We supply survey equipment to mapping and inspection crews, who carry it to site by car and on foot. We want a folding camera quadcopter to sell with the camera and battery that these crews already own.

1. Volume is 500 a year. Aim for a parts cost of €2,400, without camera, lens and battery.
2. It carries our mapping camera: 100 × 74 × 42.5 mm, 243 g, 12 V and 4 W, USB, with a 1/4-20 tripod thread and M3 points. The lens is a 35 mm on a 36 × 24 mm sensor and weighs 130 g. Allow 50 g for a heavier one.
3. It flies on our 22.2 V, 10 Ah pack: 170 × 68 × 60 mm, 1.4 kg, XT90 plug. It must hover for 15 minutes on 80% of the charge.
4. It belongs to the 960 mm class, measured diagonally between rotor axes. Take-off mass is at most 6.5 kg, and full thrust at least 1.8 times the weight.
5. The picture stays level and steady, from the horizon to straight down, while the aircraft leans up to 25° any way.
6. In level flight, no part of the aircraft shows in the picture, all round, once the camera looks 10° or more below the horizon. This holds within 6 s of take-off.
7. It folds by hand. With the propellers off and the camera on, it stands in a case of 550 × 500 × 630 mm inside.
8. The camera and whatever steadies it come off as one unit, with one tool at most and no separate cable to unplug.
9. It survives landings at 3 g while drifting sideways on hard ground (friction 0.5).
10. On the ground, the camera clears the surface by 70 mm however it is turned.
11. It works outdoors at 0 to 40 °C, from dusty grass and gravel. It does not fly in rain.

## Design

**Thrust, endurance and mass**

At the 6.5 kg limit, 1.8 times the weight is 115 N, so I size every arm for 29 N. Endurance turns out stricter than the mass limit. Eight ampere-hours in 15 minutes allow 32 A. My parts add up to 5.45 kg plus 0.17 kg of wire. With 18-inch propellers I estimate 0.365 N m at 3,500 rpm in hover: 134 W at each shaft, 535 W in all, and about 28 A at 85% efficiency. Electronics, camera and gimbal take up to 26 W, or just over 1 A more. That gives 16 minutes. Hover power goes as one over diameter, so 15-inch propellers would draw 34 A and last 14 minutes. In the 960 mm class neighbouring rotors stand 680 mm apart, which leaves over 200 mm between 18-inch tips.

The motors are bought winding and magnet kits, 320 rpm/V, in turned aluminium bases and bells. They are rated at 0.48 N m with 0.8 N m peak. I expect 27 N a rotor, which takes about 0.71 N m. The 4 mm shaft is hardened 420 stainless, ground, with no step where the propeller bends it.

**Which way the arms fold**

Folding in plane looks flat and neat. But an arm reaches 367 mm from its hinge and the hinges are only 226 mm apart, so two arms on a side would have to cross. Folding upward makes the latch carry the lift. I fold downward: lift then presses the arm's tail onto a ledge in the hinge bracket, and the latch holds only the arm's own weight. The moment is 29 N × 0.324 m = 9.4 N m, or about 375 N on a ledge 25 mm behind the pin. I design the stop for 20 N m.

The latch is a sprung bolt whose nose snaps under a 4 mm steel pin. Released, the arm would drop hard, so a cross pin in its tail carries two polyurethane buffers in arc slots. The slots are 5.8 mm wide at first and 5 mm over the last 30°, which squeezes the 5.5 mm buffers and brakes the arm. A round seat at the end holds it folded. The folded tips hang about 50 mm off the ground, provided that the legs are down.

Arm tubes are 25 × 23 mm. At the sleeve's mouth, 29 N × 290 mm over 5,438 mm⁴ gives 19 MPa. Phenolic laminate would suit the cost aim, and arm tubes of it would hold, as it breaks at about 100 MPa, but it is limp: at 7 GPa the rotor would rise 6 mm at full thrust. I would not fly customers' cameras on arms that flexible, so plates and arm tubes are carbon laminate. With 60 GPa along the tube, the rotor rises 0.7 mm. Leg tubes, skids and rails are phenolic, because carbon would screen the radio's aerials beside the legs. The control receiver's short aerial points out past the plates' edge; its range beside them is to be tested.

At 2,000 a year, root sleeves, motor mounts and their caps earn moulds, in glass-filled nylon. One mount mould serves orange front and black rear. The sleeve draws along the tube with 0.6° of draft, and its bonding seat is bored afterwards. Brackets stay milled aluminium, with both pin holes reamed in line.

The speed controllers could sit under the motors, but then battery and throttle wires would cross the hinges. I tape them between the plates, fins in the open air. Only three phase leads cross each hinge, in a braided loop that takes the fold. Carbon conducts, so their plugs at the arm's end are sleeved in heat-shrink.

**Legs out of the picture**

Fixed legs long enough for the camera would stand in view on both sides, so the legs swing up 72°. Lowered, they hold the plate 408 mm above the ground. At 3 g each leg takes 82 N with a lever of 100 mm, so 8 N m. Sideways friction adds 41 N at 386 mm, which makes about 24 N m.

A servo would feel all of that in its gears. I use an M4 screw with a brass barrel nut 16 mm from the pivot. The landing puts about 1,210 N along the screw, or 138 MPa on its stress area of 8.8 mm². A 3.6° thread locks itself, so the motor never feels it. A bronze plate takes the landing thrust and a small ball bearing that of lifting. I estimate 270 MPa in the trunnion's fork, hence 7075 aluminium.

Lifting a leg of 0.2 kg centred 0.3 m out takes 0.6 N m. The gearmotor's 0.03 N m gives about 0.9 N m at mid-stroke. The nut travels 18.9 mm, which is 27 turns, or 4.9 s at 330 rpm.

**Holding the camera still**

Geared joints would show their backlash in the picture, so pan, roll and tilt are direct drives of 0.1 N m, 0.2 N m peak. That only works in balance: the tilt axis passes through the camera group's centre of mass. Slots give 4 mm fore and aft there, and the pan and roll arms slide in their caps. Even 4 mm out, 0.47 kg asks only 0.018 N m.

All three joints share one housing, rotor, shaft and bearing pair. A shorter tilt joint would be neater, but 1,500 of one piece serve the cost aim better than 1,000 of one and 500 of another. Pan carries its wires through a slip ring. Roll and tilt have stop pins, so that nobody can wind up the bus by hand.

The gimbal hangs from two rails through sixteen hollow silicone balls, which must keep out the rotors' 58 turns a second. Below them, an M35 ring joins socket and plug. Two dowels enter one way only, before the thread catches, and spring contacts carry supply, control and camera data. One M2 screw secures the ring.

The balls alone would have to hold the gimbal up, and silicone can tear or slip out of its holes. So two slack steel cords of 1 mm run from the rails through the lower damper plate. They catch the gimbal after about 15 mm, so that it can't fall on anyone. How they take the jerk is to be tested.

**Wiring, building and service**

The pack lies on top, strapped to a tray. Its leads reach a power board between the plates. Three converters have separate fuses, so a payload fault reaches neither the legs nor the flight controller. A hatch under the tray opens on plugs and fuses.

Motors and arms are built on the bench. Brackets, hangers, posts and electronics go on the lower plate, then the retracts with their legs, the speed controllers and the arms. The upper plate closes the frame. The damper stage follows on its rails, where its two cords are crimped into loops, then the gimbal, battery and propellers.

**Against the brief**

1. Cost: not costed; the parts list must be priced before release. Shared joints, one mount mould in two colours and bought motor kits serve it; carbon plates and arm tubes add to it.
2. Camera: met. It sits on its tripod thread and one M3 point, draws 0.33 A at 12 V through a 0.75 A fuse, and its USB reaches the radio. Balance with a 50 g heavier lens is to be tested.
3. Hover: 16 minutes by estimate, to be tested.
4. Class and mass: met, at about 960 mm and 5.62 kg. Thrust of 4 × 27 N is 1.96 times the weight, to be tested.
5. Pointing: range met, with 30° up, 120° down and 45° of roll each way, where a 25° lean asks for 25°, 115° and 25°. Steadiness is to be tested.
6. Clear picture: met once the legs are up. The far end of a raised skid stands about 20° above the lens's level; at 10° down the picture's edge is at 9°. The time is to be tested: the stroke takes 4.9 s at full speed, but its end runs slower.
7. Case: met, at about 490 × 440 × 565 mm in 550 × 500 × 630 mm. The arms fold by hand; the propellers need a key.
8. Payload change: met, with one hex key.
9. Landing: to be tested. At the bolt hole in the leg's socket, about 14 N m gives 33 MPa, which the hole can triple to about all that phenolic bears. So the bolt must first be turned to the tube's neutral sides.
10. Ground clearance: met, about 80 mm against 70 mm, at the worst mix of roll and tilt.
11. Environment: to be tested. The leg screws are unsealed and have to be greased; grit will call for cleaning, and for bellows if it jams them in a dust test.

One weak spot of my own making stays open. If one leg fails to come down, the craft tips over; if both fail, the lens lands first, and it can tip too. It can then cut someone with its propellers, so the flight controller has to be set to stop the rotors at every touchdown, and the speed controllers to brake them. Before release, a test must show that the blades stop in time, and never in the air. Failing that, the legs need a second way down.

design.py (build123d, millimetres) builds the pieces and their assembly, and ends with product, the parts list, where each made piece names the folder of its shop programs. Its other words: bodies: what moves as one, the first standing still; joins: how the copies of a body hold; joints: a tree, each at 0 in the pose drawn; stops: copies that meet at the end of a range; loops: pins that close a linkage; couples: gears, screws, belts and cables; springs: their two ends; order: each copy with the way it comes from, and how far; show: about six seconds of the product at work; yearly: how many are made in a year; spec: the ratings, loads, sizes and flows of such a product; drives: what moves each axis; tools: tool points with their payload; balances: it walks, flies, swims or balances; harnesses: wires and cables with their ends, holds and runs, cut to length. Part 1 of 3:

FILE: design.py
"""Folding camera quadcopter of 960 mm, with retracting legs and a three-axis gimbal, in flight."""

import math

from build123d import *


CUT = Mode.SUBTRACT
PITCH = {2: 0.4, 2.5: 0.45, 3: 0.5, 4: 0.7}
CLEAR = {2: 2.4, 2.5: 2.9, 3: 3.4}
SEAT_684, SEAT_624, SEAT_688 = 8.99, 12.99, 15.99  # N7 seats of the three bearing sizes
BONDED_684, BONDED_688 = 9.03, 16.03  # sliding seats, for retaining compound
SHUT_OFF = 5  # degrees to the pull, where a mould's cavity shuts on its core


def four(x, y):
    return [(x, y), (-x, y), (-x, -y), (x, -y)]


# Centre. Heights count from the underside of the lower plate; the orange nose points to -x.
DECK = 292  # over the lens, which is lowest while the legs are up
PLATE_T, POST_L, POST_D = 2, 34, 5
UPPER_Z = PLATE_T + POST_L
TOP_Z = UPPER_Z + PLATE_T
PLATE_QUARTER = [(141, 26), (156, 37), (156, 47), (131, 88), (129, 99), (99, 129), (76, 124), (36, 145), (32, 151)]
LOWER_WINDOW = [(37, 3), (42, 7), (77, 11), (92, 19), (109, 15)]  # along the arm, half width
UPPER_WINDOW = [(92, 14), (100, 30), (116, 30), (124, 15.7), (170, 15.7)]
TRAY_POSTS = four(70, 30)
PLAIN_POSTS = four(30, 70) + four(135, 48) + four(53, 127)
SPARE_HOLES = four(81, 117) + four(37, 97) + four(124, 96)
TIE_SLOTS = four(80, 32)
STUB_AT, STUB_ANGLE = (-152, 41), 120  # the control receiver's aerial
CABLE_HOLE, BATTERY_HOLE, LEAD_GROMMET_D, AERIAL_TIE, GIMBAL_TIE, TIE_SPAN = (70, 0), (0, -46), 26, (-20, 73), (52, 0), 7
HATCH = (120, 54)  # under the battery tray, over the plugs and fuses of the power board

# Arms. x runs along the arm from its hinge pin.
ARM_ANGLES = (225, 135, 45, 315)
ARM_NAMES = ("front left", "front right", "rear right", "rear left")
HINGE_R, HINGE_Z, DIHEDRAL, FOLD = 160, 7, 5, 90
TUBE_D, TUBE_WALL, TUBE_Z = 25, 1, 17
TUBE_START, ARM_TUBE_L, MOTOR_X = -6, 290, 324
SLEEVE_D, SLEEVE_BORE, SLEEVE_TAIL, SLEEVE_END, SLEEVE_PAD = 29.6, 25.1, -29.5, 34, 34.6
CHEEK_IN, CHEEK_OUT, PIN_D, CLIP_T, WASHER_T = 15.7, 20.5, 4, 0.6, 0.8
BRACKET_FEET = [(-9.5, 11), (-9.5, -11)]
BRACKET_TOPS = [(x, y) for x in (-28, -6) for y in (18.1, -18.1)]
KEEPER_AT, KEEPER_D, KEEPER_L = (-42.4, 32.5), 4, 40
LATCH_SCREWS, LATCH_W, LATCH_T, LATCH_TRAVEL = (-22.5, -2.5), 10, 4.5, 4
NOSE_TIP, NOSE_DEPTH, NOSE_RAMP = (-41.6, 26.9), 4, 75  # the ramp's angle to the slide
GUIDE_FOOT, GUIDE_T, GUIDE_BACK = LATCH_T + 0.1, 1.5, -36
FOLD_PIN_AT, FOLD_PIN_D, FOLD_PIN_L, BUFFER_D, BUFFER_L, BRAKE_W, BRAKE_ARC = (-17.5, 5), 3, 40, 5.5, 4, 5, 30
SLEEVE_SCREW_X, ARM_GROMMET_X, ARM_GROMMET_BORE, ARM_GROMMET_T = 27, (TUBE_START, 140), 6.2, 5
SPRING_X, SPRING_D, SPRING_WIRE, SPRING_L = -17, 3, 0.4, 12

# Motor mount and motor, about the rotor axis.
DECK_UNDER, DECK_TOP, RIM_Z, CLAMP_GAP, MOUNT_GAP = 3, 6, -4, 0.3, 0.1
TRAY_FILLET, PARTING_X = 1.5, -29.8  # half the deck's wall; where the parting leaves the clamp's split for the rim
EAR_X, EAR_Y, EAR_W, EAR_H, EAR_TIP = (-70, -37), 16.5, 8, 6, 20
INSERT_HOLE, INSERT_L = 3.2, 4
MOUNT_BACK, PEG_X, TUBE_END = -77, -55, TUBE_START + ARM_TUBE_L - MOTOR_X
BACK_EARS, FRONT_EARS = ([(x, EAR_Y), (x, -EAR_Y)] for x in EAR_X)
NOSE_INSERTS = [(27, 18.5), (27, -18.5)]
MOTOR_PCD = 25  # four M3 on the usual 25 mm circle
MOTOR_HOLES = four(MOTOR_PCD / 2 * math.cos(math.pi / 4), MOTOR_PCD / 2 * math.sin(math.pi / 4))
STATOR_Z, STACK, BELL_HUB, BELL_TOP, PROP_HUB_T, PROP_WASHER_T = 8, 14, 25, 33, 6, 1.5
STACK_TOP, SHAFT_D, PILOT_D, COLLAR_Z = STATOR_Z + STACK, 4, 3.96, BELL_TOP - 1
UPPER_BEARING_Z = STACK_TOP - 4
PROP_HOLES = [(6, 0), (-6, 0)]  # the usual propeller face: 4 mm pilot, two M3 12 apart
# 18 x 5.5 inch blade: radius, chord, blade angle, thickness
BLADE = [(9, 14, 0, 4.8), (18, 18, 3, 5.1), (32, 26, 12, 4.9), (50, 35, 17, 4.2), (75, 42, 16.5, 3.5), (110, 41, 11.5, 3),
         (150, 34, 8.5, 2.6), (190, 25, 6.5, 2.2), (215, 17, 6, 1.8), (228.5, 8, 5.5, 1.4)]

# Legs. x runs outward from the pivot.
LEG_ANGLES, LEG_NAMES = (-90, 90), ("left", "right")
PIVOT_R, PIVOT_DROP, LEG_DROOP, LEG_SWING, LEG_L = 128, 22, 3, 72, 387
SCREW_Z, NUT_D, NUT_WAY, PRONG_GAP, MAGNET_Y = 13, 8, 8.06, 2.6, 4.5
MAGNET_SEAT = NUT_D / 2 - 2.4
NUT_X = SCREW_Z * math.tan(math.radians(LEG_SWING / 2))
RETRACT_HALF, RETRACT_BACK, RETRACT_LEDGE, FORK_HALF, BUSH_D = 10, -74, 19, 6.8, 6
RETRACT_OUTER, RETRACT_INNER = [(15, 13.5), (15, -13.5)], [(-28, 13.5), (-28, -13.5)]
THRUST_X, THRUST_WALL, GEARMOTOR_X, COUPLING_SCREW_X, MOTOR_GRUB_X = -24.5, -19.2, -36.5, -29.5, -48
HUB_END, END_PLAY, THRUST_PLATE_T, THRUST_PLATE_W = -33.2, 0.15, 3, 14.2
THRUST_PLATE_X = HUB_END - END_PLAY - THRUST_PLATE_T
SOCKET_D, SOCKET_START, SOCKET_END, SOCKET_BOLT_X, BOLT_SEAT = 30, 22, 67, 55, 14.5
LEG_TUBE_START, LEG_TUBE_L, TEE_BOLTS = 25, 344, (-13, -35)
SKID_D, SKID_L, CAP_D, CAP_BORE, CAP_L, CAP_END = 16, 434, 25, 15.6, 31, 3
AERIAL_D, AERIAL_X, AERIAL_L, AERIAL_TIE_X = 8, 38, 105, 61
AERIAL_Y = (SOCKET_D + AERIAL_D) / 2
LEG_STROKE = 2 * NUT_X / PITCH[4] * 360  # degrees of the lead screw

# Rails and damper stage.
RAIL_D, RAIL_L, RAIL_Y, RAIL_Z, HANGER_X, HANGER_T, GROMMET_D = 10, 305, 76.5, -52, 102.5, 6, 13
HANGER_SCREWS = (14.5, -14.5)
CLAMP_W, CLAMP_UNDER, CLAMP_TAB_T = 32, -9, 3
CLAMP_PINCH, CLAMP_TAB = [(12, -8.5), (-12, -8.5)], [(0, 23.5), (12, 32), (-12, 32)]
DAMPER_UPPER_Z, DAMPER_GAP, DAMPER_NECK, DAMPER_CORNER, DAMPER_SPREAD = -67, 9, 8, 44, 12
DAMPER_LOWER_Z = DAMPER_UPPER_Z - DAMPER_GAP - PLATE_T
DAMPERS = [(x + u * DAMPER_SPREAD, y + v * DAMPER_SPREAD) for x, y in four(DAMPER_CORNER, DAMPER_CORNER) for u, v in ((1, 0), (0, 1), (-1, 0), (0, -1))]
STANDOFF_L, STANDOFFS = 13, [(12, 0), (0, 12), (-12, 0), (0, -12)]
CORD_D, CORD_HOLE, CORD_AT = 1, 3, (54, -54)  # the second cord is opposite

# Gimbal joint. z runs from the seam toward the cover, x toward the arm that carries the housing.
JOINT_D, ROTOR_FACE, HOUSING_L, HOUSING_FLAT, LEDGE_Z, COVER_END = 40, -14, 15, 18, 12.5, 26
JOINT_STATOR_Z, JOINT_STACK, JOINT_SHIM_Z, JOINT_NUT_Z, JOINT_MAGNET_Z, SHAFT_BORE = -9.5, 8, 4.5, 5.6, 9.6, 5
JOINT_BEARINGS, ROTOR_FLOOR, SHAFT_SEAT = (JOINT_STATOR_Z, JOINT_SHIM_Z - 5), JOINT_STATOR_Z - 1.3, ROTOR_FACE + 1.1
JOINT_SPACER_Z = JOINT_BEARINGS[0] + 5
JOINT_SPACER_L = JOINT_BEARINGS[1] - JOINT_SPACER_Z
THIN_SHIM, STOP_T, STOP_R, STOP_ANGLE, HEAD_FLAT, THREAD_FLAT = 0.3, 0.8, 10, 81, 5, 3.3
STOP_PIN_D, TAB_D = 1.5, 21
ROLL_SWING, TILT_SWING = 95, 160  # from stop to stop: roll ends before the camera meets the pan cap, tilt 35 past straight down
ROLL_TAB, TILT_TAB = -90, -45  # how each stop washer is turned against its rotor
ROTOR_HOLES, COVER_HOLES, JOINT_BOARD_HOLES = four(7, 13), [(0, 14), (0, -14)], [(-9.4, 9.4), (9.4, -9.4)]
FOOT_HOLES, FOOT_T = [(5.3, 10.5), (-5.3, 10.5)], 4
COVER_SEAT, PLUG_SEAT, CAP_SEAT = 23.8, 27.8, ROTOR_FACE - 5.2  # under the screw heads
COUPLING_Z, SOCKET_L, CONTACTS_AT, CONTACTS_D, CONTACTS_FLANGE = 32, 7, (5.5, 5.5), 8, 1.2
DOWEL_D, DOWEL_L, DOWEL_R, DOWEL_ANGLES = 3, 12, 12.5, (215, 325)  # they enter one way only, 2.5 before the thread, outside the contacts
RING_SCREW_Z, RING_THREAD, INDEX_Z = 33.2, (25.5, 30.5), 37.6
LINK_T, LINK_W, LID_T, CAP_END_Z = 6.5, 18, 1, ROTOR_FACE - 8.5
WAY_W, WAY_FLOOR, GRIP_X, GRIP_T = 4.3, -6, 27, 2
WAY_MOUTH, SLIDE_STOP_X, TAIL_SCREW_Z = (-8, 15.5), 32, -2  # the mouth clears the shaft's bore from stop to stop: 4.7 out, 12 in
PAN_SEAM = DAMPER_LOWER_Z - STANDOFF_L - SOCKET_L - COUPLING_Z
ROLL_SEAM, TILT_SEAM, TILT_Y, TILT_Z = 76, 54, -18, -239  # the tilt joint is as long as the other two
PAN_POSE, TILT_POSE = 7, 45
# A link: its free tail, the reach of its leg, the run of its slanted part, and the drop to its foot.
PAN_LINK = (27, ROLL_SEAM + LINK_T / 2, 34, PAN_SEAM + ROTOR_FACE - TILT_Z - HOUSING_FLAT)
ROLL_LINK = (33, TILT_SEAM + LINK_T / 2, 20, ROLL_SEAM + ROTOR_FACE - TILT_Y - HOUSING_FLAT)
CAMERA_X, CAMERA_Y, CAMERA_H, LENS_X = (-74, 26), (-8, 28), 74, -19
TRIPOD_AT, TOP_SCREW_AT, CRADLE_SCREWS, CRADLE_BASE_T, CRADLE_TOP_T = (LENS_X, 8), (12, 8), (18, -18), 5, 3
CAMERA_SHIFT, BALANCE_TRAVEL = (2.5, 1.2), 4  # back and up, which puts the centre of mass on the tilt axis; travel each way
JAW_GAP, CAMERA_PAD_T = 0.8, 1
SENSOR_FLOOR, SENSOR_HOUSING, HOUSING_SCREWS = ROTOR_FACE - 7.3, (32, 44), [(y, ROTOR_FACE - 4) for y in (13, -13)]

# Electrics
BOARD_T, THIN_BOARD_T, SPACER_L = 1.6, 1, 4
POWER_BOARD, POWER_HOLES = 84, [(14, 36), (-36, 14), (-14, -36), (36, -14)]
BATTERY_PADS = [(-36, -26), (-26.1, -35.9)]
CONTROL_BOARD, CONTROL_HOLES = 40, four(15.25, 15.25)  # the usual 30.5 mm square
JOINT_BOARD_D, RETRACT_BOARD, SENSOR_BOARD = 33.4, (RETRACT_BACK, 13, 15.6), (27, 19)
BATTERY, TRAY, PAD_T, BATTERY_PAD_T = (170, 68, 60), (180, 72), 2, 4
STRAP_X, STRAP_W, STRAP_T = (-26, 44), 20, 1
BATTERY_SOCKET = (-46, -4)
ESC_AT, ESC_SIZE, ESC_PAD_T, ESC_TIE = (38, 114), (40, 24, 13), 1, (39.5, 70)
CONTROLLER_AT, CONTROLLER, RADIO_AT, RADIO, RECEIVER_AT, RECEIVER = (-100, 0), (39, 54, 17), (108, 0), (32, 62, 14), (0, 118), (40, 18, 9)
MAST_AT, MAST_D, MAST_L, MAST_FLOOR = [(-133, 22), (-133, -22)], 4, (94, 71), 8
MAST_LEAD_Y, MAST_HOLE = -8.5, (-133, 0)
TRAY_Z = TOP_Z + SPACER_L
BATTERY_Z = TRAY_Z + PLATE_T + BATTERY_PAD_T

# Turned pieces: outside, then inside, as (diameter, z).
POST = ([(POST_D, 0), (POST_D, POST_L)],
        [(3, 0), (3, 7), (2.5, 7), (2.5, 9), (0, 9.75), (0, POST_L - 9.75), (2.5, POST_L - 9), (2.5, POST_L - 7), (3, POST_L - 7), (3, POST_L)])
STANDOFF = ([(5, 0), (5, STANDOFF_L)], [(2.7, 0), (2.7, STANDOFF_L)])
MOTOR_BASE = ([(31, 0), (32, 0.5), (32, 4.5), (31, 5), (18, 5), (14, 7), (14, STATOR_Z), (11.96, STATOR_Z), (11.96, STACK_TOP + 0.6), (11.2, STACK_TOP + 1)],
              [(13.6, 0), (SEAT_624, 0.3), (SEAT_624, 5), (10, 5), (10, 6), (9.2, 7), (9.2, UPPER_BEARING_Z - 0.3), (SEAT_684, UPPER_BEARING_Z),
               (SEAT_684, STACK_TOP), (7.6, STACK_TOP), (7.6, STACK_TOP + 1)])
MOTOR_SPACER = ([(5.5, STACK_TOP), (5.5, BELL_HUB)], [(4.1, STACK_TOP), (4.1, BELL_HUB)])  # from the upper bearing to the bell
BELL = ([(48, STATOR_Z), (48, 22.6), (47, 22.6), (47, 24), (45, 25.6), (20, 29), (18, 30), (18, BELL_TOP)],
        [(46.4, STATOR_Z), (46.04, STATOR_Z + 0.3), (46.04, STACK_TOP), (44, STACK_TOP), (44, 24.2), (18, BELL_HUB), (SHAFT_D - 0.02, BELL_HUB), (SHAFT_D - 0.02, BELL_TOP)])
# Hardened, ground, and without a step where the propeller bends it; the collar takes the lift.
MOTOR_SHAFT = ([(3.4, -2.2), (SHAFT_D, -1.9), (SHAFT_D, -0.7), (3.2, -0.7), (3.2, -0.05), (SHAFT_D, -0.05), (SHAFT_D, COLLAR_Z), (7, COLLAR_Z),
                (7, BELL_TOP - 0.1), (PILOT_D, BELL_TOP - 0.1), (PILOT_D, BELL_TOP + 3.7), (3.4, BELL_TOP + 4)], [])
LEAD_SCREW = ([(8, HUB_END), (8, -25), (5.4, -25), (5.4, THRUST_X), (4, THRUST_X), (4, 15), (2.94, 15.55), (2.94, 20)],
              [(3.05, HUB_END), (3.05, -26.3), (0, -25.4), (0, 20)])
TRAVEL_NUT = ([(NUT_D - 0.6, -9.8), (NUT_D, -9.5), (NUT_D, 9.8)], [])
PIVOT_BUSH = ([(5.6, -6.9), (BUSH_D + 0.02, -6.5), (BUSH_D + 0.02, 6.9)], [(PIN_D + 0.02, -6.9), (PIN_D + 0.02, 6.9)])
MAST_FOOT = ([(12, 0), (12, 3), (7, 6), (7, 18)], [(3, 0), (3, 5), (2.5, 5), (2.5, MAST_FLOOR), (4.1, MAST_FLOOR), (4.1, 18)])
MAST_HEAD = ([(7, -10), (7, -2), (12, 0.5), (36, 0.5), (36, 2)], [(4.1, -10), (4.1, 0), (0, 0), (0, 2)])
JOINT_HOUSING = ([(18.2, JOINT_STATOR_Z - 1), (18.96, JOINT_STATOR_Z - 0.6), (18.96, JOINT_STATOR_Z + JOINT_STACK), (21, JOINT_STATOR_Z + JOINT_STACK), (21, 0),
                  (JOINT_D, 0), (JOINT_D, HOUSING_L)],
                 [(14, JOINT_STATOR_Z - 1), (14, JOINT_STATOR_Z), (SEAT_688, JOINT_STATOR_Z), (SEAT_688, JOINT_SPACER_Z), (BONDED_688, JOINT_SPACER_Z + 0.5),
                  (BONDED_688, 4.2), (16.6, 4.5), (22, 4.5), (22, LEDGE_Z), (34, LEDGE_Z), (34, HOUSING_L)])
JOINT_ROTOR = ([(39, ROTOR_FACE), (JOINT_D, ROTOR_FACE + 0.5), (JOINT_D, -0.3)],
               [(8.03, ROTOR_FACE), (8.03, ROTOR_FLOOR), (35, ROTOR_FLOOR), (35, JOINT_STATOR_Z), (37.04, JOINT_STATOR_Z), (37.04, -0.6), (37.6, -0.3)])
HOLLOW_SHAFT = ([(13, SHAFT_SEAT - 1), (13, SHAFT_SEAT), (8, SHAFT_SEAT), (8, JOINT_MAGNET_Z), (6.96, JOINT_MAGNET_Z), (6.96, 11.6)],
                [(6.2, SHAFT_SEAT - 1), (SHAFT_BORE, SHAFT_SEAT - 0.4), (SHAFT_BORE, 11.6)])
JOINT_SPACER = ([(10, 0), (10, JOINT_SPACER_L)], [(8.1, 0), (8.1, JOINT_SPACER_L)])  # between the inner rings
JOINT_COVER = ([(33.9, 13.7), (33.9, HOUSING_L), (JOINT_D, HOUSING_L), (JOINT_D, COVER_END - 1.2), (JOINT_D - 2.4, COVER_END)], [])
SLIDE_CAP = ([(JOINT_D - 2, CAP_END_Z), (JOINT_D, CAP_END_Z + 1), (JOINT_D, ROTOR_FACE)], [])
COUPLING_PLUG = ([(33.9, 13.7), (33.9, HOUSING_L), (JOINT_D, HOUSING_L), (JOINT_D, 16.5), (33.4, 16.5), (33.4, 23), (35, 23), (35, 31.2), (33.4, COUPLING_Z)], [])
COUPLING_SOCKET = ([(33, COUPLING_Z), (33, 34.5), (30, 34.5), (30, 38.5), (29, COUPLING_Z + SOCKET_L)], [])
LOCK_RING = ([(JOINT_D, 17), (JOINT_D, 35.5), (JOINT_D - 2, 36.5)], [(35.4, 17), (35.4, 23.5), (35, 23.5), (35, 30.5), (35.4, 30.5), (35.4, 34.5), (30.3, 34.5), (30.3, 36.5)])


def pin_profile(half):
    """A headed pin through a width of twice half, with the groove of a DIN 6799 clip."""
    d, groove = PIN_D - 0.03, half + 0.1
    return [(7, -half - 1.5), (7, -half), (d, -half), (d, groove), (3.2, groove), (3.2, groove + 0.65), (d, groove + 0.65), (d, half + 1.7), (3.5, half + 2)], []


HINGE_PIN, PIVOT_PIN = pin_profile(CHEEK_OUT), pin_profile(RETRACT_HALF)


# Features, for use inside BuildPart.
def turned(outside, inside=(), mode=Mode.ADD):
    inside = inside or [(0, outside[0][1]), (0, outside[-1][1])]
    with BuildSketch(Plane.XZ) as section:
        Polygon(*[(d / 2, z) for d, z in [*outside, *reversed(inside)]], align=None)
    revolve(section.sketch, Axis.Z, mode=mode)


def outline(points, plane, r=0):
    """A polygon with corners of radius r; a point's third number is a radius of its own."""
    with BuildSketch(plane) as sketch:
        Polygon(*[p[:2] for p in points], align=None)
        rounds = [(*p, r)[:3] for p in points]
        for radius in sorted({p[2] for p in rounds} - {0}):
            fillet([v for v in sketch.vertices() if any(math.dist((v.X, v.Y), p[:2]) < 0.001 for p in rounds if p[2] == radius)], radius)
    return sketch.sketch


def prism(points, start, end, plane=Plane.XY, r=0, mode=Mode.ADD):
    extrude(outline(points, plane.offset(start), r), end - start, dir=plane.z_dir, mode=mode)


def corners(x0, x1, y0, y1):
    return [(x0, y0), (x1, y0), (x1, y1), (x0, y1)]


def both_sides(half):
    """The whole outline of a half that lies on +y."""
    return [(x, -y, *r) for x, y, *r in half] + list(reversed(half))


def spun(points, angle):
    c, s = math.cos(math.radians(angle)), math.sin(math.radians(angle))
    return [(x * c - y * s, x * s + y * c, *r) for x, y, *r in points]


def block(x0, x1, y0, y1, start, end, plane=Plane.XY, r=0, mode=Mode.ADD):
    prism(corners(x0, x1, y0, y1), start, end, plane, r, mode)


def slab(length, width, start, end, r=0, mode=Mode.ADD):
    block(-length / 2, length / 2, -width / 2, width / 2, start, end, r=r, mode=mode)


def rods(d, start, end, at=((0, 0),), plane=Plane.XY, mode=Mode.ADD):
    with BuildSketch(plane.offset(start)) as circles:
        with Locations(*at):
            Circle(d / 2)
    extrude(circles.sketch, end - start, mode=mode)


def holes(d, start, end, at=((0, 0),), plane=Plane.XY):
    rods(d, start, end, at, plane, CUT)


def slots(length, width, start, end, at, angle=0, plane=Plane.XY):
    with BuildSketch(plane.offset(start)) as sketch:
        with Locations(*at):
            SlotOverall(length, width, rotation=angle)
    extrude(sketch.sketch, end - start, mode=CUT)


def cones(d, start, end, draft, at=((0, 0),), plane=Plane.XY, mode=Mode.ADD):
    """Round bosses or cores, d across at start, which narrow by their draft toward end."""
    far = d / 2 - abs(end - start) * math.tan(math.radians(draft))
    with Locations(*[plane * Pos(x, y, (start + end) / 2) for x, y in at]):
        Cone(*((d / 2, far) if end > start else (far, d / 2)), abs(end - start), mode=mode)


def tapped(d, mouth, bottom, at, plane=Plane.XY):
    """Blind threads; the tap drill goes two pitches further."""
    holes(d, mouth, bottom, at, plane)
    holes(d - PITCH[d], mouth, bottom + math.copysign(2 * PITCH[d], bottom - mouth), at, plane)


def tapered(levels, plane=Plane.XY, r=0, mode=Mode.ADD):
    """A ruled loft through (height, polygon) levels."""
    loft([outline(points, plane.offset(z), r) for z, points in levels], ruled=True, mode=mode)


def shut_off(x, start, end, far, plane=Plane.XZ):
    """Cuts away all from x to far. The face that is left passes x at the height start, and leans away from far toward the height end."""
    lean = math.copysign((end - start) * math.tan(math.radians(SHUT_OFF)), x - far)
    prism([(x, start), (x + lean, end), (far, end), (far, start)], -TUBE_D, TUBE_D, plane, mode=CUT)


def make_ring(outside, inside, length, start=0):
    with BuildPart() as part:
        rods(outside, start, start + length)
        if inside:
            holes(inside, start, start + length)
    return part.part


PLATE_HALF = PLATE_QUARTER + [(-x, y) for x, y in reversed(PLATE_QUARTER)]
PLATE_OUTLINE = PLATE_HALF + [(-x, -y) for x, y in PLATE_HALF]


def at_arms(points):
    return [p for a in ARM_ANGLES for p in spun([(HINGE_R + x, y) for x, y in points], a)]


def at_legs(points):
    return [p for a in LEG_ANGLES for p in spun([(PIVOT_R + x, y) for x, y in points], a)]


LEG_POSTS = at_legs(RETRACT_OUTER)
HANGER_HOLES = [(x, y + v) for x, y in four(HANGER_X, RAIL_Y) for v in HANGER_SCREWS]
CROSS_TIES = [AERIAL_TIE, (AERIAL_TIE[0], -AERIAL_TIE[1]), *four(*ESC_TIE)]
TIE_HOLES = [p for v in (TIE_SPAN / 2, -TIE_SPAN / 2) for p in (*[(x + v, y) for x, y in CROSS_TIES], (GIMBAL_TIE[0], v))]
POWER_POSTS = spun(POWER_HOLES, 45)


def make_lower_plate():
    with BuildPart() as part:
        prism(PLATE_OUTLINE, 0, PLATE_T, r=3)
        for angle in ARM_ANGLES:
            prism(spun(both_sides(LOWER_WINDOW), angle), 0, PLATE_T, r=3, mode=CUT)
        holes(CLEAR[3], 0, PLATE_T, TRAY_POSTS + PLAIN_POSTS + LEG_POSTS + at_legs(RETRACT_INNER) + at_arms(BRACKET_FEET))
        holes(CLEAR[3], 0, PLATE_T, HANGER_HOLES + POWER_POSTS + SPARE_HOLES + TIE_HOLES)
        slots(18, 3.2, 0, PLATE_T, TIE_SLOTS, 90)
        slots(26, 12, 0, PLATE_T, [CABLE_HOLE], 90)
    return part.part


def make_upper_plate():
    with BuildPart() as part:
        prism(PLATE_OUTLINE, 0, PLATE_T, r=3)
        for angle in ARM_ANGLES:  # each arm's tail swings up through its notch
            prism(spun(both_sides(UPPER_WINDOW), angle), 0, PLATE_T, r=4, mode=CUT)
        holes(CLEAR[3], 0, PLATE_T, TRAY_POSTS + PLAIN_POSTS + LEG_POSTS + MAST_AT + SPARE_HOLES[:4])
        holes(2.7, 0, PLATE_T, at_arms(BRACKET_TOPS))
        holes(LEAD_GROMMET_D, 0, PLATE_T, [BATTERY_HOLE])  # passes an XT90 plug
        slots(24, 7, 0, PLATE_T, [MAST_HOLE], 90)
        slab(*HATCH, 0, PLATE_T, r=10, mode=CUT)
    return part.part


def make_turned(profile):
    with BuildPart() as part:
        turned(*profile)
    return part.part


def make_post():
    return make_turned(POST)


def make_battery_tray():
    with BuildPart() as part:
        slab(*TRAY, 0, PLATE_T, r=8)
        for x in (-55, 0, 55):
            block(x - 22, x + 22, -20, 20, 0, PLATE_T, r=8, mode=CUT)
        holes(CLEAR[3], 0, PLATE_T, TRAY_POSTS)
    return part.part


def make_battery_pad():
    with BuildPart() as part:
        slab(BATTERY[0], TRAY[1] - 2, 0, BATTERY_PAD_T, r=5)
        holes(6, 0, BATTERY_PAD_T, TRAY_POSTS)
    return part.part


def make_controller_pad():
    with BuildPart() as part:
        slab(30, 50, 0, PAD_T, r=3)
    return part.part


def make_mast_foot():
    return make_turned(MAST_FOOT)


def make_mast_head():
    with BuildPart() as part:
        turned(*MAST_HEAD)
        holes(4.5, 0, 2, [(0, MAST_LEAD_Y)])
    return part.part


def make_long_mast():
    return make_ring(MAST_D, 0, MAST_L[0])


def make_short_mast():
    return make_ring(MAST_D, 0, MAST_L[1])


# Arms.
ABOUT_HINGE = Plane((0, 0, HINGE_Z), x_dir=(1, 0, 0), z_dir=(0, -1, 0))


def fold_track(width, start, end):
    """A slot in both cheeks, along the way of the fold pin between two angles of the fold."""
    with BuildSketch(ABOUT_HINGE) as track:
        with BuildLine():
            path = ThreePointArc(*[spun([FOLD_PIN_AT], DIHEDRAL - a)[0] for a in (start, (start + end) / 2, end)])
        SlotArc(path, width)
    extrude(track.sketch, CHEEK_OUT, both=True, mode=CUT)


def make_hinge_bracket():
    """The track narrows to brake the falling arm on its buffers, and ends in a seat that stops it and keeps it folded."""
    side = [(-47, PLATE_T), (2, PLATE_T), (5.5, 5), (9, 28, 6), (1, UPPER_Z), (-47, UPPER_Z)]
    with BuildPart() as part:
        prism(side, -CHEEK_OUT, CHEEK_OUT, Plane.XZ)
        block(-48, 10, -CHEEK_IN, CHEEK_IN, HINGE_Z, UPPER_Z, mode=CUT)  # lift presses the tail onto this ledge
        block(-20, 20, -CHEEK_IN, CHEEK_IN, HINGE_Z - 0.5, UPPER_Z, r=5.5, mode=CUT)
        block(-5.5, 20, -CHEEK_IN, CHEEK_IN, 0, UPPER_Z, r=1.5, mode=CUT)
        block(-40, -14, -11.4, 11.4, 0, HINGE_Z, r=5.5, mode=CUT)
        block(-42, -24, 12, 27, -CHEEK_OUT, CHEEK_OUT, Plane.XZ, r=5.5, mode=CUT)
        fold_track(BUFFER_D + 0.3, -1, FOLD - BRAKE_ARC)
        fold_track(BRAKE_W, FOLD - BRAKE_ARC, FOLD)
        holes(BUFFER_D, -CHEEK_OUT, CHEEK_OUT, spun([FOLD_PIN_AT], DIHEDRAL - FOLD), ABOUT_HINGE)
        holes(PIN_D, -CHEEK_OUT, CHEEK_OUT, [(0, HINGE_Z)], Plane.XZ)
        holes(KEEPER_D - 0.02, -CHEEK_OUT, CHEEK_OUT, [KEEPER_AT], Plane.XZ)
        holes(3, 0, HINGE_Z, BRACKET_FEET)
        tapped(2.5, UPPER_Z, UPPER_Z - 5, BRACKET_TOPS)
    return part.part


def make_hinge_pin():
    return make_turned(HINGE_PIN)


def make_root_sleeve(as_moulded=False):
    """Drawn along the tube, parted at the hinge pin; the seat, pad and holes are cut afterwards."""
    axis, lean, rise = [(0, TUBE_Z)], -SLEEVE_TAIL * math.tan(math.radians(0.6)), math.tan(math.radians(DIHEDRAL))
    with BuildPart() as part:
        cones(SLEEVE_D, 0, SLEEVE_END, 0.6, axis, Plane.YZ)
        cones(SLEEVE_D, 0, SLEEVE_TAIL, 0.6, axis, Plane.YZ)
        for y0, y1, z0, z1 in ((11.5, 14.7, -1, 16), (-14.7, -11.5, -1, 16), (-5, 5, 29, SLEEVE_PAD + 0.4)):
            tapered([(0, corners(y0, y1, z0, z1)), (SLEEVE_TAIL, corners(y0 + lean, y1 - lean, z0, z1 - lean))], Plane.YZ)
        prism([(0, 0), (-40, 40 * rise), (-40, -5), (0, -5)], -20, 20, Plane.XZ, mode=CUT)  # feet
        rods(9, 11.4, 14.8, plane=Plane.XZ)
        rods(9, -14.8, -11.4, plane=Plane.XZ)
        cones(23.2, TUBE_START, SLEEVE_TAIL - 1, -0.6, axis, Plane.YZ, CUT)  # open below, for the wires
        tapered([(TUBE_START, corners(-11.7, 11.7, -1, TUBE_Z)), (SLEEVE_TAIL, corners(-12, 12, -1, TUBE_Z + 0.3))], Plane.YZ, mode=CUT)
        if as_moulded:
            cones(24.15, TUBE_START, SLEEVE_END, -0.55, axis, Plane.YZ, CUT)
        else:
            holes(SLEEVE_BORE, TUBE_START, SLEEVE_END, axis, Plane.YZ)
            block(SLEEVE_TAIL, 1, -6, 6, SLEEVE_PAD, SLEEVE_PAD + 1, mode=CUT)
            holes(PIN_D + 0.05, -20, 20, plane=Plane.XZ)
            holes(FOLD_PIN_D - 0.05, -20, 20, [FOLD_PIN_AT], Plane.XZ)
            holes(3, 0, TUBE_Z, [(SLEEVE_SCREW_X, 0)])
            holes(2.5, TUBE_Z, SLEEVE_PAD, [(x, 0) for x in LATCH_SCREWS])
    return part.part


def make_latch():
    """Its nose slides under the keeper pin; the steep ramp lets it snap in dry as the arm is raised."""
    top, (x, z) = SLEEVE_PAD + LATCH_T, NOSE_TIP
    side = [(x, z, 0.3), (x + NOSE_DEPTH / math.tan(math.radians(NOSE_RAMP)), z - NOSE_DEPTH), (-34.5, z - NOSE_DEPTH, 1), (-34.5, SLEEVE_PAD, 1), (7, SLEEVE_PAD),
            (7, top + 4, 1), (4, top + 4, 1), (2, top, 1), (-37.5, top, 1), (-37.5, z, 1)]
    with BuildPart() as part:
        prism(side, -LATCH_W / 2, LATCH_W / 2, Plane.XZ)
        block(LATCH_SCREWS[0] - 2.5 - LATCH_TRAVEL, LATCH_SCREWS[0] + 2.5, -2.3, 2.3, SLEEVE_PAD, top, r=1, mode=CUT)
        block(SPRING_X, LATCH_SCREWS[1] + 2.8, -2.3, 2.3, SLEEVE_PAD, top, r=1, mode=CUT)
    return part.part


def make_latch_guide():
    with BuildPart() as part:
        block(GUIDE_BACK, 0.8, -4, 4, GUIDE_FOOT, GUIDE_FOOT + GUIDE_T, r=2)
        for x in LATCH_SCREWS:
            block(x - 2.5, x + 2.5, -2.2, 2.2, 0, GUIDE_FOOT, r=1)
        holes(2.7, 0, GUIDE_FOOT + GUIDE_T, [(x, 0) for x in LATCH_SCREWS])
    return part.part


def make_latch_spring():
    return make_ring(SPRING_D, SPRING_D - 2 * SPRING_WIRE, SPRING_L)


def make_arm_tube():
    with BuildPart() as part:
        rods(TUBE_D, 0, ARM_TUBE_L, plane=Plane.YZ)
        holes(TUBE_D - 2 * TUBE_WALL, 0, ARM_TUBE_L, plane=Plane.YZ)
        holes(2.7, 0, TUBE_D, [(LATCH_SCREWS[1] - TUBE_START, 0)])  # the outer latch screw pins the tube
        holes(3.1, -TUBE_D, 0, [(SLEEVE_SCREW_X - TUBE_START, 0)])
        holes(4, 0, TUBE_D, [(MOTOR_X + PEG_X - TUBE_START, 0)])
    return part.part


def make_arm_grommet():
    """Holds the phase leads clear of the tube's sawn edge and of its wall."""
    return make_ring(TUBE_D - 2 * TUBE_WALL + 0.6, ARM_GROMMET_BORE, ARM_GROMMET_T)


def make_esc_pad():
    """Insulates the speed controller from the plate; its fins stand in the open air between the plates."""
    with BuildPart() as part:
        slab(*ESC_SIZE[:2], 0, ESC_PAD_T, r=3)
    return part.part


def clamp_half(nose, knee, ridge):
    """Half an octagon round the tube, whose front ends at these x at the split, the knee and the ridge. A flange and gussets carry its ears."""
    def level(z, x0, x1, half):
        return z, corners(x0, x1, -half, half)

    back, front, w = *EAR_X, EAR_W / 2
    tapered([level(MOUNT_GAP, MOUNT_BACK, nose, 15), level(EAR_H - 0.8, MOUNT_BACK + 0.2, knee, 14.8), level(15, MOUNT_BACK + 0.5, ridge, 6.5)])
    for x in EAR_X:
        tapered([level(MOUNT_GAP, x - w - 0.2, x + w + 0.2, EAR_TIP + 0.2), level(EAR_H, x - w, x + w, EAR_TIP)], r=2.5)
    tapered([level(MOUNT_GAP, back + 3, front - 3, 16.2), level(4.5, back + 3, front - 3, 16), level(EAR_H - 0.2, back + 3, front - 3, 14)])
    for x in (back - 3.2, back + 3.2, front - 3.2):
        tapered([level(EAR_H - 0.1, x - 0.75, x + 0.75, 17.6), level(14.6, x - 0.6, x + 0.6, 7.6)])


def tray_outline(inset):
    return both_sides([(-30 + inset, 16 - 0.4 * inset), (-23 + 0.4 * inset, 23 - inset), (34 - 0.4 * inset, 23 - inset), (43 - inset, 13 - 0.4 * inset)])


DECK_VENTS = [(0, 8.5), (0, -8.5), (-9.5, 0)]


def tube_seat():
    """The core of the tube's seat, which shuts on the cavity just behind the clamp."""
    rods(TUBE_D, MOUNT_BACK - 3, TUBE_END, plane=Plane.YZ)
    shut_off(MOUNT_BACK - 2.5, -TUBE_D / 2 - 1, TUBE_D / 2 + 1, MOUNT_BACK - 4)


def make_mount_core():
    """The room under a motor mount: its tray, the tube's seat and the way for the motor leads."""
    with BuildPart() as part:
        tapered([(RIM_Z, tray_outline(2.2)), (DECK_UNDER, tray_outline(2.5))], r=2)
        cones(6.4, DECK_UNDER, RIM_Z + 0.5, 1, NOSE_INSERTS, mode=CUT)  # bosses
        fillet(part.edges().group_by(Axis.Z)[-1], TRAY_FILLET)
        rods(INSERT_HOLE, RIM_Z, RIM_Z + 5.5, NOSE_INSERTS)
        tube_seat()
        tapered([(RIM_Z - 1, corners(TUBE_END - 1, -24, -11.4, 11.4)), (DECK_UNDER, corners(TUBE_END - 1, -25, -11.2, 11.2))])
        tapered([(DECK_UNDER, corners(TUBE_END - 1, -27, -11.2, 11.2)), (11.5, corners(TUBE_END - 1, -38, -4.5, 4.5))])
    return part.part


def make_motor_mount():
    room = make_mount_core()
    with BuildPart() as part:
        tapered([(RIM_Z, tray_outline(0)), (DECK_TOP - 1.5, tray_outline(0.3)), (DECK_TOP, tray_outline(1.6))], r=2)
        shut_off(PARTING_X, MOUNT_GAP, RIM_Z, TUBE_END)  # in front of the cap, the tray's end leans with the parting
        clamp_half(-26, -26.2, -38)
        add(room, mode=CUT)
        cones(3.85, 13, 10.8, 2, [(PEG_X, 0)])  # keys the mount to the tube
        holes(CLEAR[2.5], 0, EAR_H, BACK_EARS + FRONT_EARS)
        holes(INSERT_HOLE, EAR_H - 5, EAR_H, BACK_EARS)
        holes(CLEAR[3], DECK_UNDER, DECK_TOP, MOTOR_HOLES[0::2])
        slots(CLEAR[3] + 2.5, CLEAR[3], DECK_UNDER, DECK_TOP, [p for a in (135, 315) for p in spun([(MOTOR_PCD / 2 + 1.25, 0)], a)], 135)
        holes(4.5, DECK_UNDER, DECK_TOP, DECK_VENTS)
        holes(8, DECK_UNDER, DECK_TOP)  # room for the shaft's clip
        slots(11, 4.5, DECK_UNDER, DECK_TOP, [(13, 0)])
        block(30, 38, -10, 10, DECK_UNDER, DECK_TOP, r=2, mode=CUT)
        block(-24.5, -17, -6, 6, DECK_UNDER, DECK_TOP, r=1, mode=CUT)
    return part.part


def make_cap_core():
    with BuildPart() as part:
        tube_seat()
        tapered([(0, corners(TUBE_END - 1, -28, -11.4, 11.4)), (4, corners(TUBE_END - 1, -32.5, -11.2, 11.2)), (11.5, corners(TUBE_END - 1, -39.5, -4.5, 4.5))])
    return part.part


def make_mount_cap():
    """Built upside down: z runs from the split to the ridge."""
    room = make_cap_core()
    with BuildPart() as part:
        clamp_half(-30.3, -30.5, -39)
        add(room, mode=CUT)
        holes(CLEAR[2.5], 0, EAR_H, BACK_EARS + FRONT_EARS)
        holes(INSERT_HOLE, EAR_H - 5, EAR_H, FRONT_EARS)
    return part.part


def make_motor_base():
    with BuildPart() as part:
        turned(*MOTOR_BASE)
        holes(3, 0, 6, MOTOR_HOLES)
    return part.part


def make_motor_spacer():
    return make_turned(MOTOR_SPACER)


def make_motor_shaft():
    return make_turned(MOTOR_SHAFT)


def make_motor_bell():  # balanced with its magnets and shaft by dabs of epoxy, which is not listed as a step
    with BuildPart() as part:
        turned(*BELL)
        holes(10, STACK_TOP, BELL_TOP, [p for a in range(30, 360, 60) for p in spun([(16, 0)], a)])  # vents
        holes(3, STACK_TOP, BELL_TOP, PROP_HOLES)
        holes(7.4, COLLAR_Z, BELL_TOP)
    return part.part


def blade_section(radius, chord, angle, thick, hand):
    """A cambered section across the blade; its nose leads toward hand * y."""
    run, rise = chord * math.cos(math.radians(angle)), chord * math.sin(math.radians(angle))
    form = [(0, 0), (0.03, 0.42), (0.12, 0.78), (0.32, 1), (0.6, 0.84), (0.85, 0.52), (0.97, 0.3), (1, 0)]
    skins = [[(radius, hand * run * (0.5 - s), PROP_HUB_T / 2 + rise * (0.5 - s) + share * thick * t) for s, t in form] for share in (0.58, -0.42)]
    return Face(Wire([Edge.make_spline([Vector(p) for p in skin], parameters=[0, 0.07, 0.18, 0.38, 0.62, 0.84, 0.95, 1]) for skin in skins]))


def make_blade(hand):
    with BuildPart() as part:
        loft([blade_section(*row, hand) for row in BLADE])
    return part.part


def make_propeller_hub():
    with BuildPart() as part:
        turned([(25.6, 0), (26, PROP_HUB_T / 2), (25.6, PROP_HUB_T)])
    return part.part


def make_propeller(hand):
    hub, blade = make_propeller_hub(), make_blade(hand)
    with BuildPart() as part:
        add(hub)
        with PolarLocations(0, 2):
            add(blade)
        holes(4.05, 0, PROP_HUB_T)
        holes(3.2, 0, PROP_HUB_T, PROP_HOLES)
    return part.part


def make_propeller_ccw():
    return make_propeller(1)


def make_propeller_cw():
    return make_propeller(-1)


def make_propeller_washer():
    with BuildPart() as part:
        rods(20, 0, PROP_WASHER_T)
        holes(CLEAR[3], 0, PROP_WASHER_T, PROP_HOLES)
    return part.part


# Legs.
def make_retract_housing():
    side = [(RETRACT_BACK, 5.5), (-36, 5.5, 5.5), (-30, -9, 3), (7, -9, 3), (20, 3), (20, PIVOT_DROP), (RETRACT_BACK, PIVOT_DROP)]
    axis = [(0, SCREW_Z)]
    with BuildPart() as part:
        prism(side, -RETRACT_HALF, RETRACT_HALF, Plane.XZ)
        block(-33, 20, -17.5, 17.5, RETRACT_LEDGE, PIVOT_DROP, r=4)
        block(-80, 15, -8, 8, RETRACT_LEDGE, PIVOT_DROP, r=3.2, mode=CUT)  # board
        block(-80, THRUST_X, -6.05, 6.05, SCREW_Z - 5, PIVOT_DROP, r=3.2, mode=CUT)  # gearmotor and coupling
        slots(THRUST_PLATE_W + THRUST_PLATE_T + 0.2, THRUST_PLATE_T + 0.1, SCREW_Z - 5, PIVOT_DROP, [(THRUST_PLATE_X + THRUST_PLATE_T / 2, 0)], 90)
        block(THRUST_WALL, 17, -7, 7, -10, PIVOT_DROP, r=2, mode=CUT)  # fork
        block(0, 21, -7, 7, -10, 6.3, mode=CUT)  # room for the raised leg
        slots(2 * NUT_X + NUT_WAY, NUT_WAY, -RETRACT_HALF, RETRACT_HALF, axis, plane=Plane.XZ)  # the cheeks bear and stop the nut
        holes(BONDED_684, THRUST_X - 3, THRUST_X + 4, axis, Plane.YZ)
        holes(6, THRUST_X, -16, axis, Plane.YZ)
        holes(3.1, 16, 21, axis, Plane.YZ)  # steadies the tip of the screw
        holes(PIN_D, -RETRACT_HALF, RETRACT_HALF, plane=Plane.XZ)
        holes(3, 0, RETRACT_HALF, [(MOTOR_GRUB_X, SCREW_Z)], Plane.XZ)
        holes(CLEAR[3], RETRACT_LEDGE, PIVOT_DROP, RETRACT_OUTER + RETRACT_INNER)
    return part.part


def make_trunnion():
    lever = 90 + LEG_SWING / 2 + LEG_DROOP
    with BuildPart() as part:
        rods(14, -FORK_HALF, FORK_HALF, plane=Plane.XZ)
        block(0, SOCKET_START, -7, 7, -FORK_HALF, FORK_HALF, Plane.XZ)
        prism(spun(both_sides([(0, 7), (18, 7.6, 3)]), lever), -FORK_HALF, FORK_HALF, Plane.XZ)
        fillet([e for e in part.edges().filter_by(Axis.Y) if abs(e.center().Z - 7) < 0.01 and 1 < e.center().X < 6], 2.5)
        slots(16, NUT_WAY, -FORK_HALF, FORK_HALF, spun([(SCREW_Z + 3.7, 0)], lever), lever, Plane.XZ)
        for front, floor in ((7, 5), (-7, -10)):  # the screw passes between the prongs
            block(-25, front, -PRONG_GAP, PRONG_GAP, floor, 20, r=2.55, mode=CUT)
        rods(SOCKET_D, SOCKET_START, SOCKET_END, plane=Plane.YZ)
        fillet([e for e in part.edges().filter_by(Axis.Y) if abs(e.center().X - SOCKET_START) < 0.01], 2)
        holes(BUSH_D, -FORK_HALF, FORK_HALF, plane=Plane.XZ)
        holes(TUBE_D + 0.1, LEG_TUBE_START, SOCKET_END, plane=Plane.YZ)
        for z in (BOLT_SEAT, -BOLT_SEAT - 2):
            block(SOCKET_BOLT_X - 4, SOCKET_BOLT_X + 4, -8, 8, z, z + 2, mode=CUT)
        holes(3.1, -SOCKET_D, SOCKET_D, [(SOCKET_BOLT_X, 0)])
    return part.part


def make_pivot_bush():
    return make_turned(PIVOT_BUSH)


def make_pivot_pin():
    return make_turned(PIVOT_PIN)


def make_lead_screw():
    with BuildPart() as part:
        turned(*LEAD_SCREW)
        holes(2.5, 0, 5, [(0, COUPLING_SCREW_X)], Plane.YZ)
    return part.part


def make_thrust_plate():
    """Drops into the housing astride the motor's shaft, and takes the landing thrust from the hub of the lead screw."""
    with BuildPart() as part:
        block(-5, RETRACT_LEDGE - SCREW_Z - 0.1, -THRUST_PLATE_W / 2, THRUST_PLATE_W / 2, 0, THRUST_PLATE_T, r=0.5)
        slots(14.4, 4.4, 0, THRUST_PLATE_T, [(-5, 0)])
    return part.part


def make_travel_nut():
    with BuildPart() as part:
        turned(*TRAVEL_NUT)
        holes(4, -5, 5, plane=Plane.YZ)
        holes(3.1, MAGNET_SEAT, 5, [(0, MAGNET_Y)], Plane.XZ)
    return part.part


LEG_TUBE_HOLES = (SOCKET_BOLT_X - LEG_TUBE_START, LEG_L + TEE_BOLTS[1] - LEG_TUBE_START)


def make_leg_tube():
    with BuildPart() as part:
        rods(TUBE_D, 0, LEG_TUBE_L, plane=Plane.YZ)
        holes(TUBE_D - 2 * TUBE_WALL, 0, LEG_TUBE_L, plane=Plane.YZ)
        holes(3.1, -TUBE_D, TUBE_D, [(x, 0) for x in LEG_TUBE_HOLES])
    return part.part


def make_tee_core():
    tube_end = LEG_TUBE_START + LEG_TUBE_L - LEG_L
    with BuildPart() as part:
        rods(TUBE_D, -46, tube_end + 0.5, plane=Plane.YZ)
        prism([(tube_end + 0.5, 0), (tube_end + 0.1, 13), (tube_end + 1, 13), (tube_end + 1, 0)], -15, 15, Plane.XZ, mode=CUT)
        tapered([(0, corners(tube_end - 1, -4, -11.5, 11.5)), (6.5, corners(tube_end - 1, -4.2, -10, 10)), (11, corners(tube_end - 1, -8, -5, 5))])
        cones(7.4, 12, 0, 1.5, [(TEE_BOLTS[0], 0)], mode=CUT)
        rods(SKID_D + 0.1, -18, 18, plane=Plane.XZ)  # the skid is bonded in
        for mouth, far, plane in ((-45.5, -47, Plane.XZ), (17.5, 19, Plane.YZ), (-17.5, -19, Plane.YZ)):
            shut_off(mouth, -TUBE_D / 2 - 1, TUBE_D / 2 + 1, far, plane)
    return part.part


def make_tee_half():
    """About the skid's axis; two alike close round leg and skid."""
    room, bolts = make_tee_core(), [(x, 0) for x in TEE_BOLTS]
    with BuildPart() as part:
        rods(28.8, -43, -2, plane=Plane.YZ)
        prism([(-9, 15), (-2, 9), (-1, 9), (-1, 15)], -15, 15, Plane.XZ, mode=CUT)
        rods(20.4, -16, 16, plane=Plane.XZ)
        cones(8, 11, BOLT_SEAT, 3, bolts)
        tapered([(CLAMP_GAP, corners(-43, 12, -15.5, 15.5)), (15, corners(-42.6, 12, -15.1, 15.1))], mode=Mode.INTERSECT)
        add(room, mode=CUT)
        cones(3.5, BOLT_SEAT, 0, 0.8, bolts, mode=CUT)
    return part.part


def make_skid():
    return make_ring(SKID_D, SKID_D - 2 * TUBE_WALL, SKID_L, -SKID_L / 2)

def make_skid_cap():
    rib, step = 5.5, 8.5
    with BuildPart() as part:
        rods(CAP_D - 4, 0, CAP_L)
        for k in range(4):
            rods(CAP_D, k * step, k * step + rib)
        fillet([e for e in part.edges().filter_by(GeomType.CIRCLE) if e.radius > CAP_D / 2 - 0.1], 1.5)
        holes(CAP_BORE, 0, CAP_L - CAP_END)
    return part.part


# Rails and damper stage.
def make_rail_hanger():
    with BuildPart() as part:
        prism([(18, 0), (-18, 0), (-18, -10, 3), (-9, -19, 6), (-6.5, RAIL_Z), (6.5, RAIL_Z), (9, -19, 6), (18, -10, 3)], -HANGER_T / 2, HANGER_T / 2)
        rods(19, -HANGER_T / 2, HANGER_T / 2, [(0, RAIL_Z)])
        fillet([e for e in part.edges().filter_by(Axis.Z) if RAIL_Z + 3 < e.center().Y < RAIL_Z + 9], 4)
        prism([(5.5, -8), (-5.5, -8), (-3.2, -41), (3.2, -41)], -HANGER_T, HANGER_T, r=2.5, mode=CUT)
        holes(GROMMET_D, -HANGER_T, HANGER_T, [(0, RAIL_Z)])
        tapped(3, 0, 7, [(x, 0) for x in HANGER_SCREWS], Plane.XZ)
    return part.part


def make_rail():
    return make_ring(RAIL_D, RAIL_D - 2 * TUBE_WALL, RAIL_L, -RAIL_L / 2)


def make_rail_clamp():
    """About the rail, with y toward the gimbal."""
    seat = DAMPER_UPPER_Z - RAIL_Z
    side = [(-12.5, CLAMP_UNDER, 1), (13, CLAMP_UNDER), (13, seat - CLAMP_TAB_T), (37, seat - CLAMP_TAB_T), (37, seat), (17.5, seat), (17.5, -4),
            (7.5, -4), (7.5, 7.5), (-12.5, 7.5, 1)]
    with BuildPart() as part:
        prism([p[:2] for p in side], -CLAMP_W / 2, CLAMP_W / 2, Plane.YZ)
        holes(RAIL_D + 0.05, -CLAMP_W, CLAMP_W, plane=Plane.YZ)
        block(-CLAMP_W, CLAMP_W, -13, 0, -1.1, 1.1, mode=CUT)
        block(-10, 10, -4, 13, CLAMP_UNDER, -6.5, r=2, mode=CUT)
        holes(CLEAR[3], CLAMP_UNDER, 0, CLAMP_PINCH)
        holes(3, 0, 8, CLAMP_PINCH)
        holes(CLEAR[3], seat - CLAMP_TAB_T, seat, CLAMP_TAB)
    return part.part


DAMPER_QUARTER = [(48, 22, 4), (70, 44, 8), (44, 70, 8), (22, 48, 4)]
TAB_HOLES = [p for a in (0, 180) for p in spun([(x, y - RAIL_Y) for x, y in CLAMP_TAB], a)]


def make_upper_damper_plate():
    tongue = [(16, 48, 2), (12, 58, 2), (-12, 58, 2), (-16, 48, 2)]
    half = DAMPER_QUARTER + tongue + spun(DAMPER_QUARTER, 90)
    with BuildPart() as part:
        prism(half + spun(half, 180), 0, PLATE_T)
        prism([p for a in range(0, 360, 90) for p in spun([(37, 19), (19, 37)], a)], 0, PLATE_T, r=5, mode=CUT)
        holes(DAMPER_NECK, 0, PLATE_T, DAMPERS)
        holes(CLEAR[3], 0, PLATE_T, TAB_HOLES)
    return part.part


def make_lower_damper_plate():
    with BuildPart() as part:
        prism([p for a in range(0, 360, 90) for p in spun(DAMPER_QUARTER, a)], 0, PLATE_T)
        for angle in range(0, 360, 90):
            prism(spun(both_sides([(19, 9), (33, 23), (40, 17)]), angle), 0, PLATE_T, r=3, mode=CUT)
        holes(DAMPER_NECK, 0, PLATE_T, DAMPERS)
        holes(CLEAR[2.5], 0, PLATE_T, STANDOFFS)
        holes(CORD_HOLE, 0, PLATE_T, [CORD_AT, (-CORD_AT[0], -CORD_AT[1])])
        holes(CLEAR[3], 0, PLATE_T, CONTROL_HOLES)
    return part.part


def barrel(radius, high):
    with BuildSketch(Plane.XZ) as section:
        Circle(radius)
        Rectangle(radius + 1, high, align=(Align.MIN, Align.CENTER), mode=Mode.INTERSECT)
    revolve(section.sketch, Axis.Z)


def make_damper_core():
    with BuildPart() as part:
        barrel(6.1, DAMPER_GAP - 2.6)
        rods(5.4, -40, 40)
    return part.part


def make_damper_ball():
    """Hollow, so that the gimbal swings well below the rotors' 58 turns a second."""
    half, room = DAMPER_GAP / 2, make_damper_core()
    with BuildPart() as part:
        barrel(7.5, DAMPER_GAP)
        rods(DAMPER_NECK, -half - PLATE_T, half + PLATE_T)
        for way in (1, -1):
            cones(13, way * (half + PLATE_T), way * (half + PLATE_T + 2), 20)
        add(room, mode=CUT)
    return part.part


def make_catch_cord():
    """About the rail, with y toward the gimbal. It hangs slack through the lower damper plate, which it catches if the balls let go."""
    hole, between, below = RAIL_Y + CORD_AT[1] - CORD_D / 2, DAMPER_UPPER_Z - DAMPER_GAP / 2 - RAIL_Z, DAMPER_LOWER_Z - RAIL_Z - 4
    with BuildPart() as part:
        for t, mode in ((CORD_D, Mode.ADD), (0, CUT)):
            half = RAIL_D / 2 + t
            side = [(-half, half, half - 0.1), (half, half, half - 0.1), (half, between + 7 + 0.4 * t, 3), (12 + 0.4 * t, between + t, 3),
                    (hole + t, between + t, 1.5 + t), (hole + t, below - t, 1.5 + t), (7 - 0.4 * t, below - t, 3), (-half, below + 12 - 0.4 * t, 3)]
            prism(side, -CORD_D / 2, CORD_D / 2, Plane.YZ, mode=mode)
        block(-1.2, 1.2, -RAIL_D / 2 - 1.8, -RAIL_D / 2 + 0.8, -15, -8)  # ferrule
    return part.part


def make_standoff():
    return make_turned(STANDOFF)


# Quick-change coupling.
COUPLING_DOWELS = [p for a in DOWEL_ANGLES for p in spun([(DOWEL_R, 0)], a)]


def contacts_flange(start, play=0, mode=Mode.ADD):
    """The flange of a connector half: its lug clocks it, and its back takes the force of the spring pins."""
    with BuildSketch(Plane.XY.offset(start)) as flange:
        with Locations(Pos(*CONTACTS_AT) * Rot(0, 0, 225)):
            Circle(4.8 + play)
            SlotCenterPoint((3, 0), (6, 0), 3.2 + 2 * play)
    extrude(flange.sketch, CONTACTS_FLANGE, mode=mode)


def make_contacts(start, end, flange):
    with BuildPart() as part:
        rods(CONTACTS_D, start, end, [CONTACTS_AT])
        contacts_flange(flange)
    return part.part


def make_coupling_socket():
    top = COUPLING_Z + SOCKET_L
    with BuildPart() as part:
        turned(*COUPLING_SOCKET)
        holes(CONTACTS_D + 0.1, COUPLING_Z, top, [CONTACTS_AT])
        contacts_flange(COUPLING_Z, 0.05, CUT)
        holes(DOWEL_D + 0.1, COUPLING_Z, top, COUPLING_DOWELS)
        holes(1.5, 14.5, 16, [(0, INDEX_Z)], Plane.YZ)  # index dot, over the flat of the pan housing
        holes(2.5, COUPLING_Z, top, STANDOFFS)
    return part.part


def wire_room(ceiling, seat):
    """The room over a joint board, with a boss and a sunk hole for each cover screw."""
    with BuildSketch(Plane.XY.offset(LEDGE_Z)) as room:
        Circle(15.5)
        with Locations(*[(x, math.copysign(abs(y) + 1, y)) for x, y in COVER_HOLES]):
            Circle(4, mode=CUT)
        fillet([v for v in room.vertices() if abs(v.Y) > 14], 2.6)
    extrude(room.sketch, ceiling - LEDGE_Z, mode=CUT)
    holes(CLEAR[2], LEDGE_Z, seat, COVER_HOLES)
    holes(4.2, seat, COUPLING_Z, COVER_HOLES)


def make_coupling_plug():
    with BuildPart() as part:
        turned(*COUPLING_PLUG)
        wire_room(COUPLING_Z - 3, PLUG_SEAT)
        holes(CONTACTS_D + 0.1, 20, COUPLING_Z, [CONTACTS_AT])
        contacts_flange(COUPLING_Z - CONTACTS_FLANGE, 0.05, CUT)
        holes(DOWEL_D - 0.02, 20, COUPLING_Z, COUPLING_DOWELS)
    return part.part


def make_lock_ring():
    with BuildPart() as part:
        turned(*LOCK_RING)
        holes(12, 22, 37, [p for a in range(0, 360, 45) for p in spun([(25.1, 0)], a + 22.5)])  # grip flutes
        holes(2, -JOINT_D, 0, [(0, RING_SCREW_Z)], Plane.YZ)
    return part.part


# Gimbal.
STOP_PINS = [p for a in (STOP_ANGLE, -STOP_ANGLE) for p in spun([(STOP_R, 0)], a)]


def make_joint_housing():
    with BuildPart() as part:
        turned(*JOINT_HOUSING)
        block(HOUSING_FLAT, 25, -15, 15, 0, HOUSING_L, mode=CUT)
        slots(9, 5, 1.5, HOUSING_L, [(11.8, 0)])  # the bus comes up here
        holes(3.6, 13, 20, [(0, 3.5)], Plane.YZ)
        slots(10, 4.2, -0.5, HOUSING_L, [(-13.5, 0)], 90)  # for the sleeved stator leads
        tapped(2, LEDGE_Z, LEDGE_Z - 5.5, COVER_HOLES + JOINT_BOARD_HOLES)
        holes(1.6, 2, 5, STOP_PINS)
        holes(2.5, 8, 20, FOOT_HOLES, Plane.YZ)
    return part.part


def make_joint_rotor():
    with BuildPart() as part:
        turned(*JOINT_ROTOR)
        with BuildSketch(Plane.XY.offset(ROTOR_FACE)) as recess:  # its flat clocks the shaft
            Circle(7.3)
            split(bisect_by=Plane.YZ.offset(HEAD_FLAT + 0.03), keep=Keep.BOTTOM)
            fillet([v for v in recess.vertices() if v.X > 0], 1.55)
        extrude(recess.sketch, SHAFT_SEAT - ROTOR_FACE, mode=CUT)
        holes(2, ROTOR_FACE, ROTOR_FLOOR, ROTOR_HOLES)
    return part.part
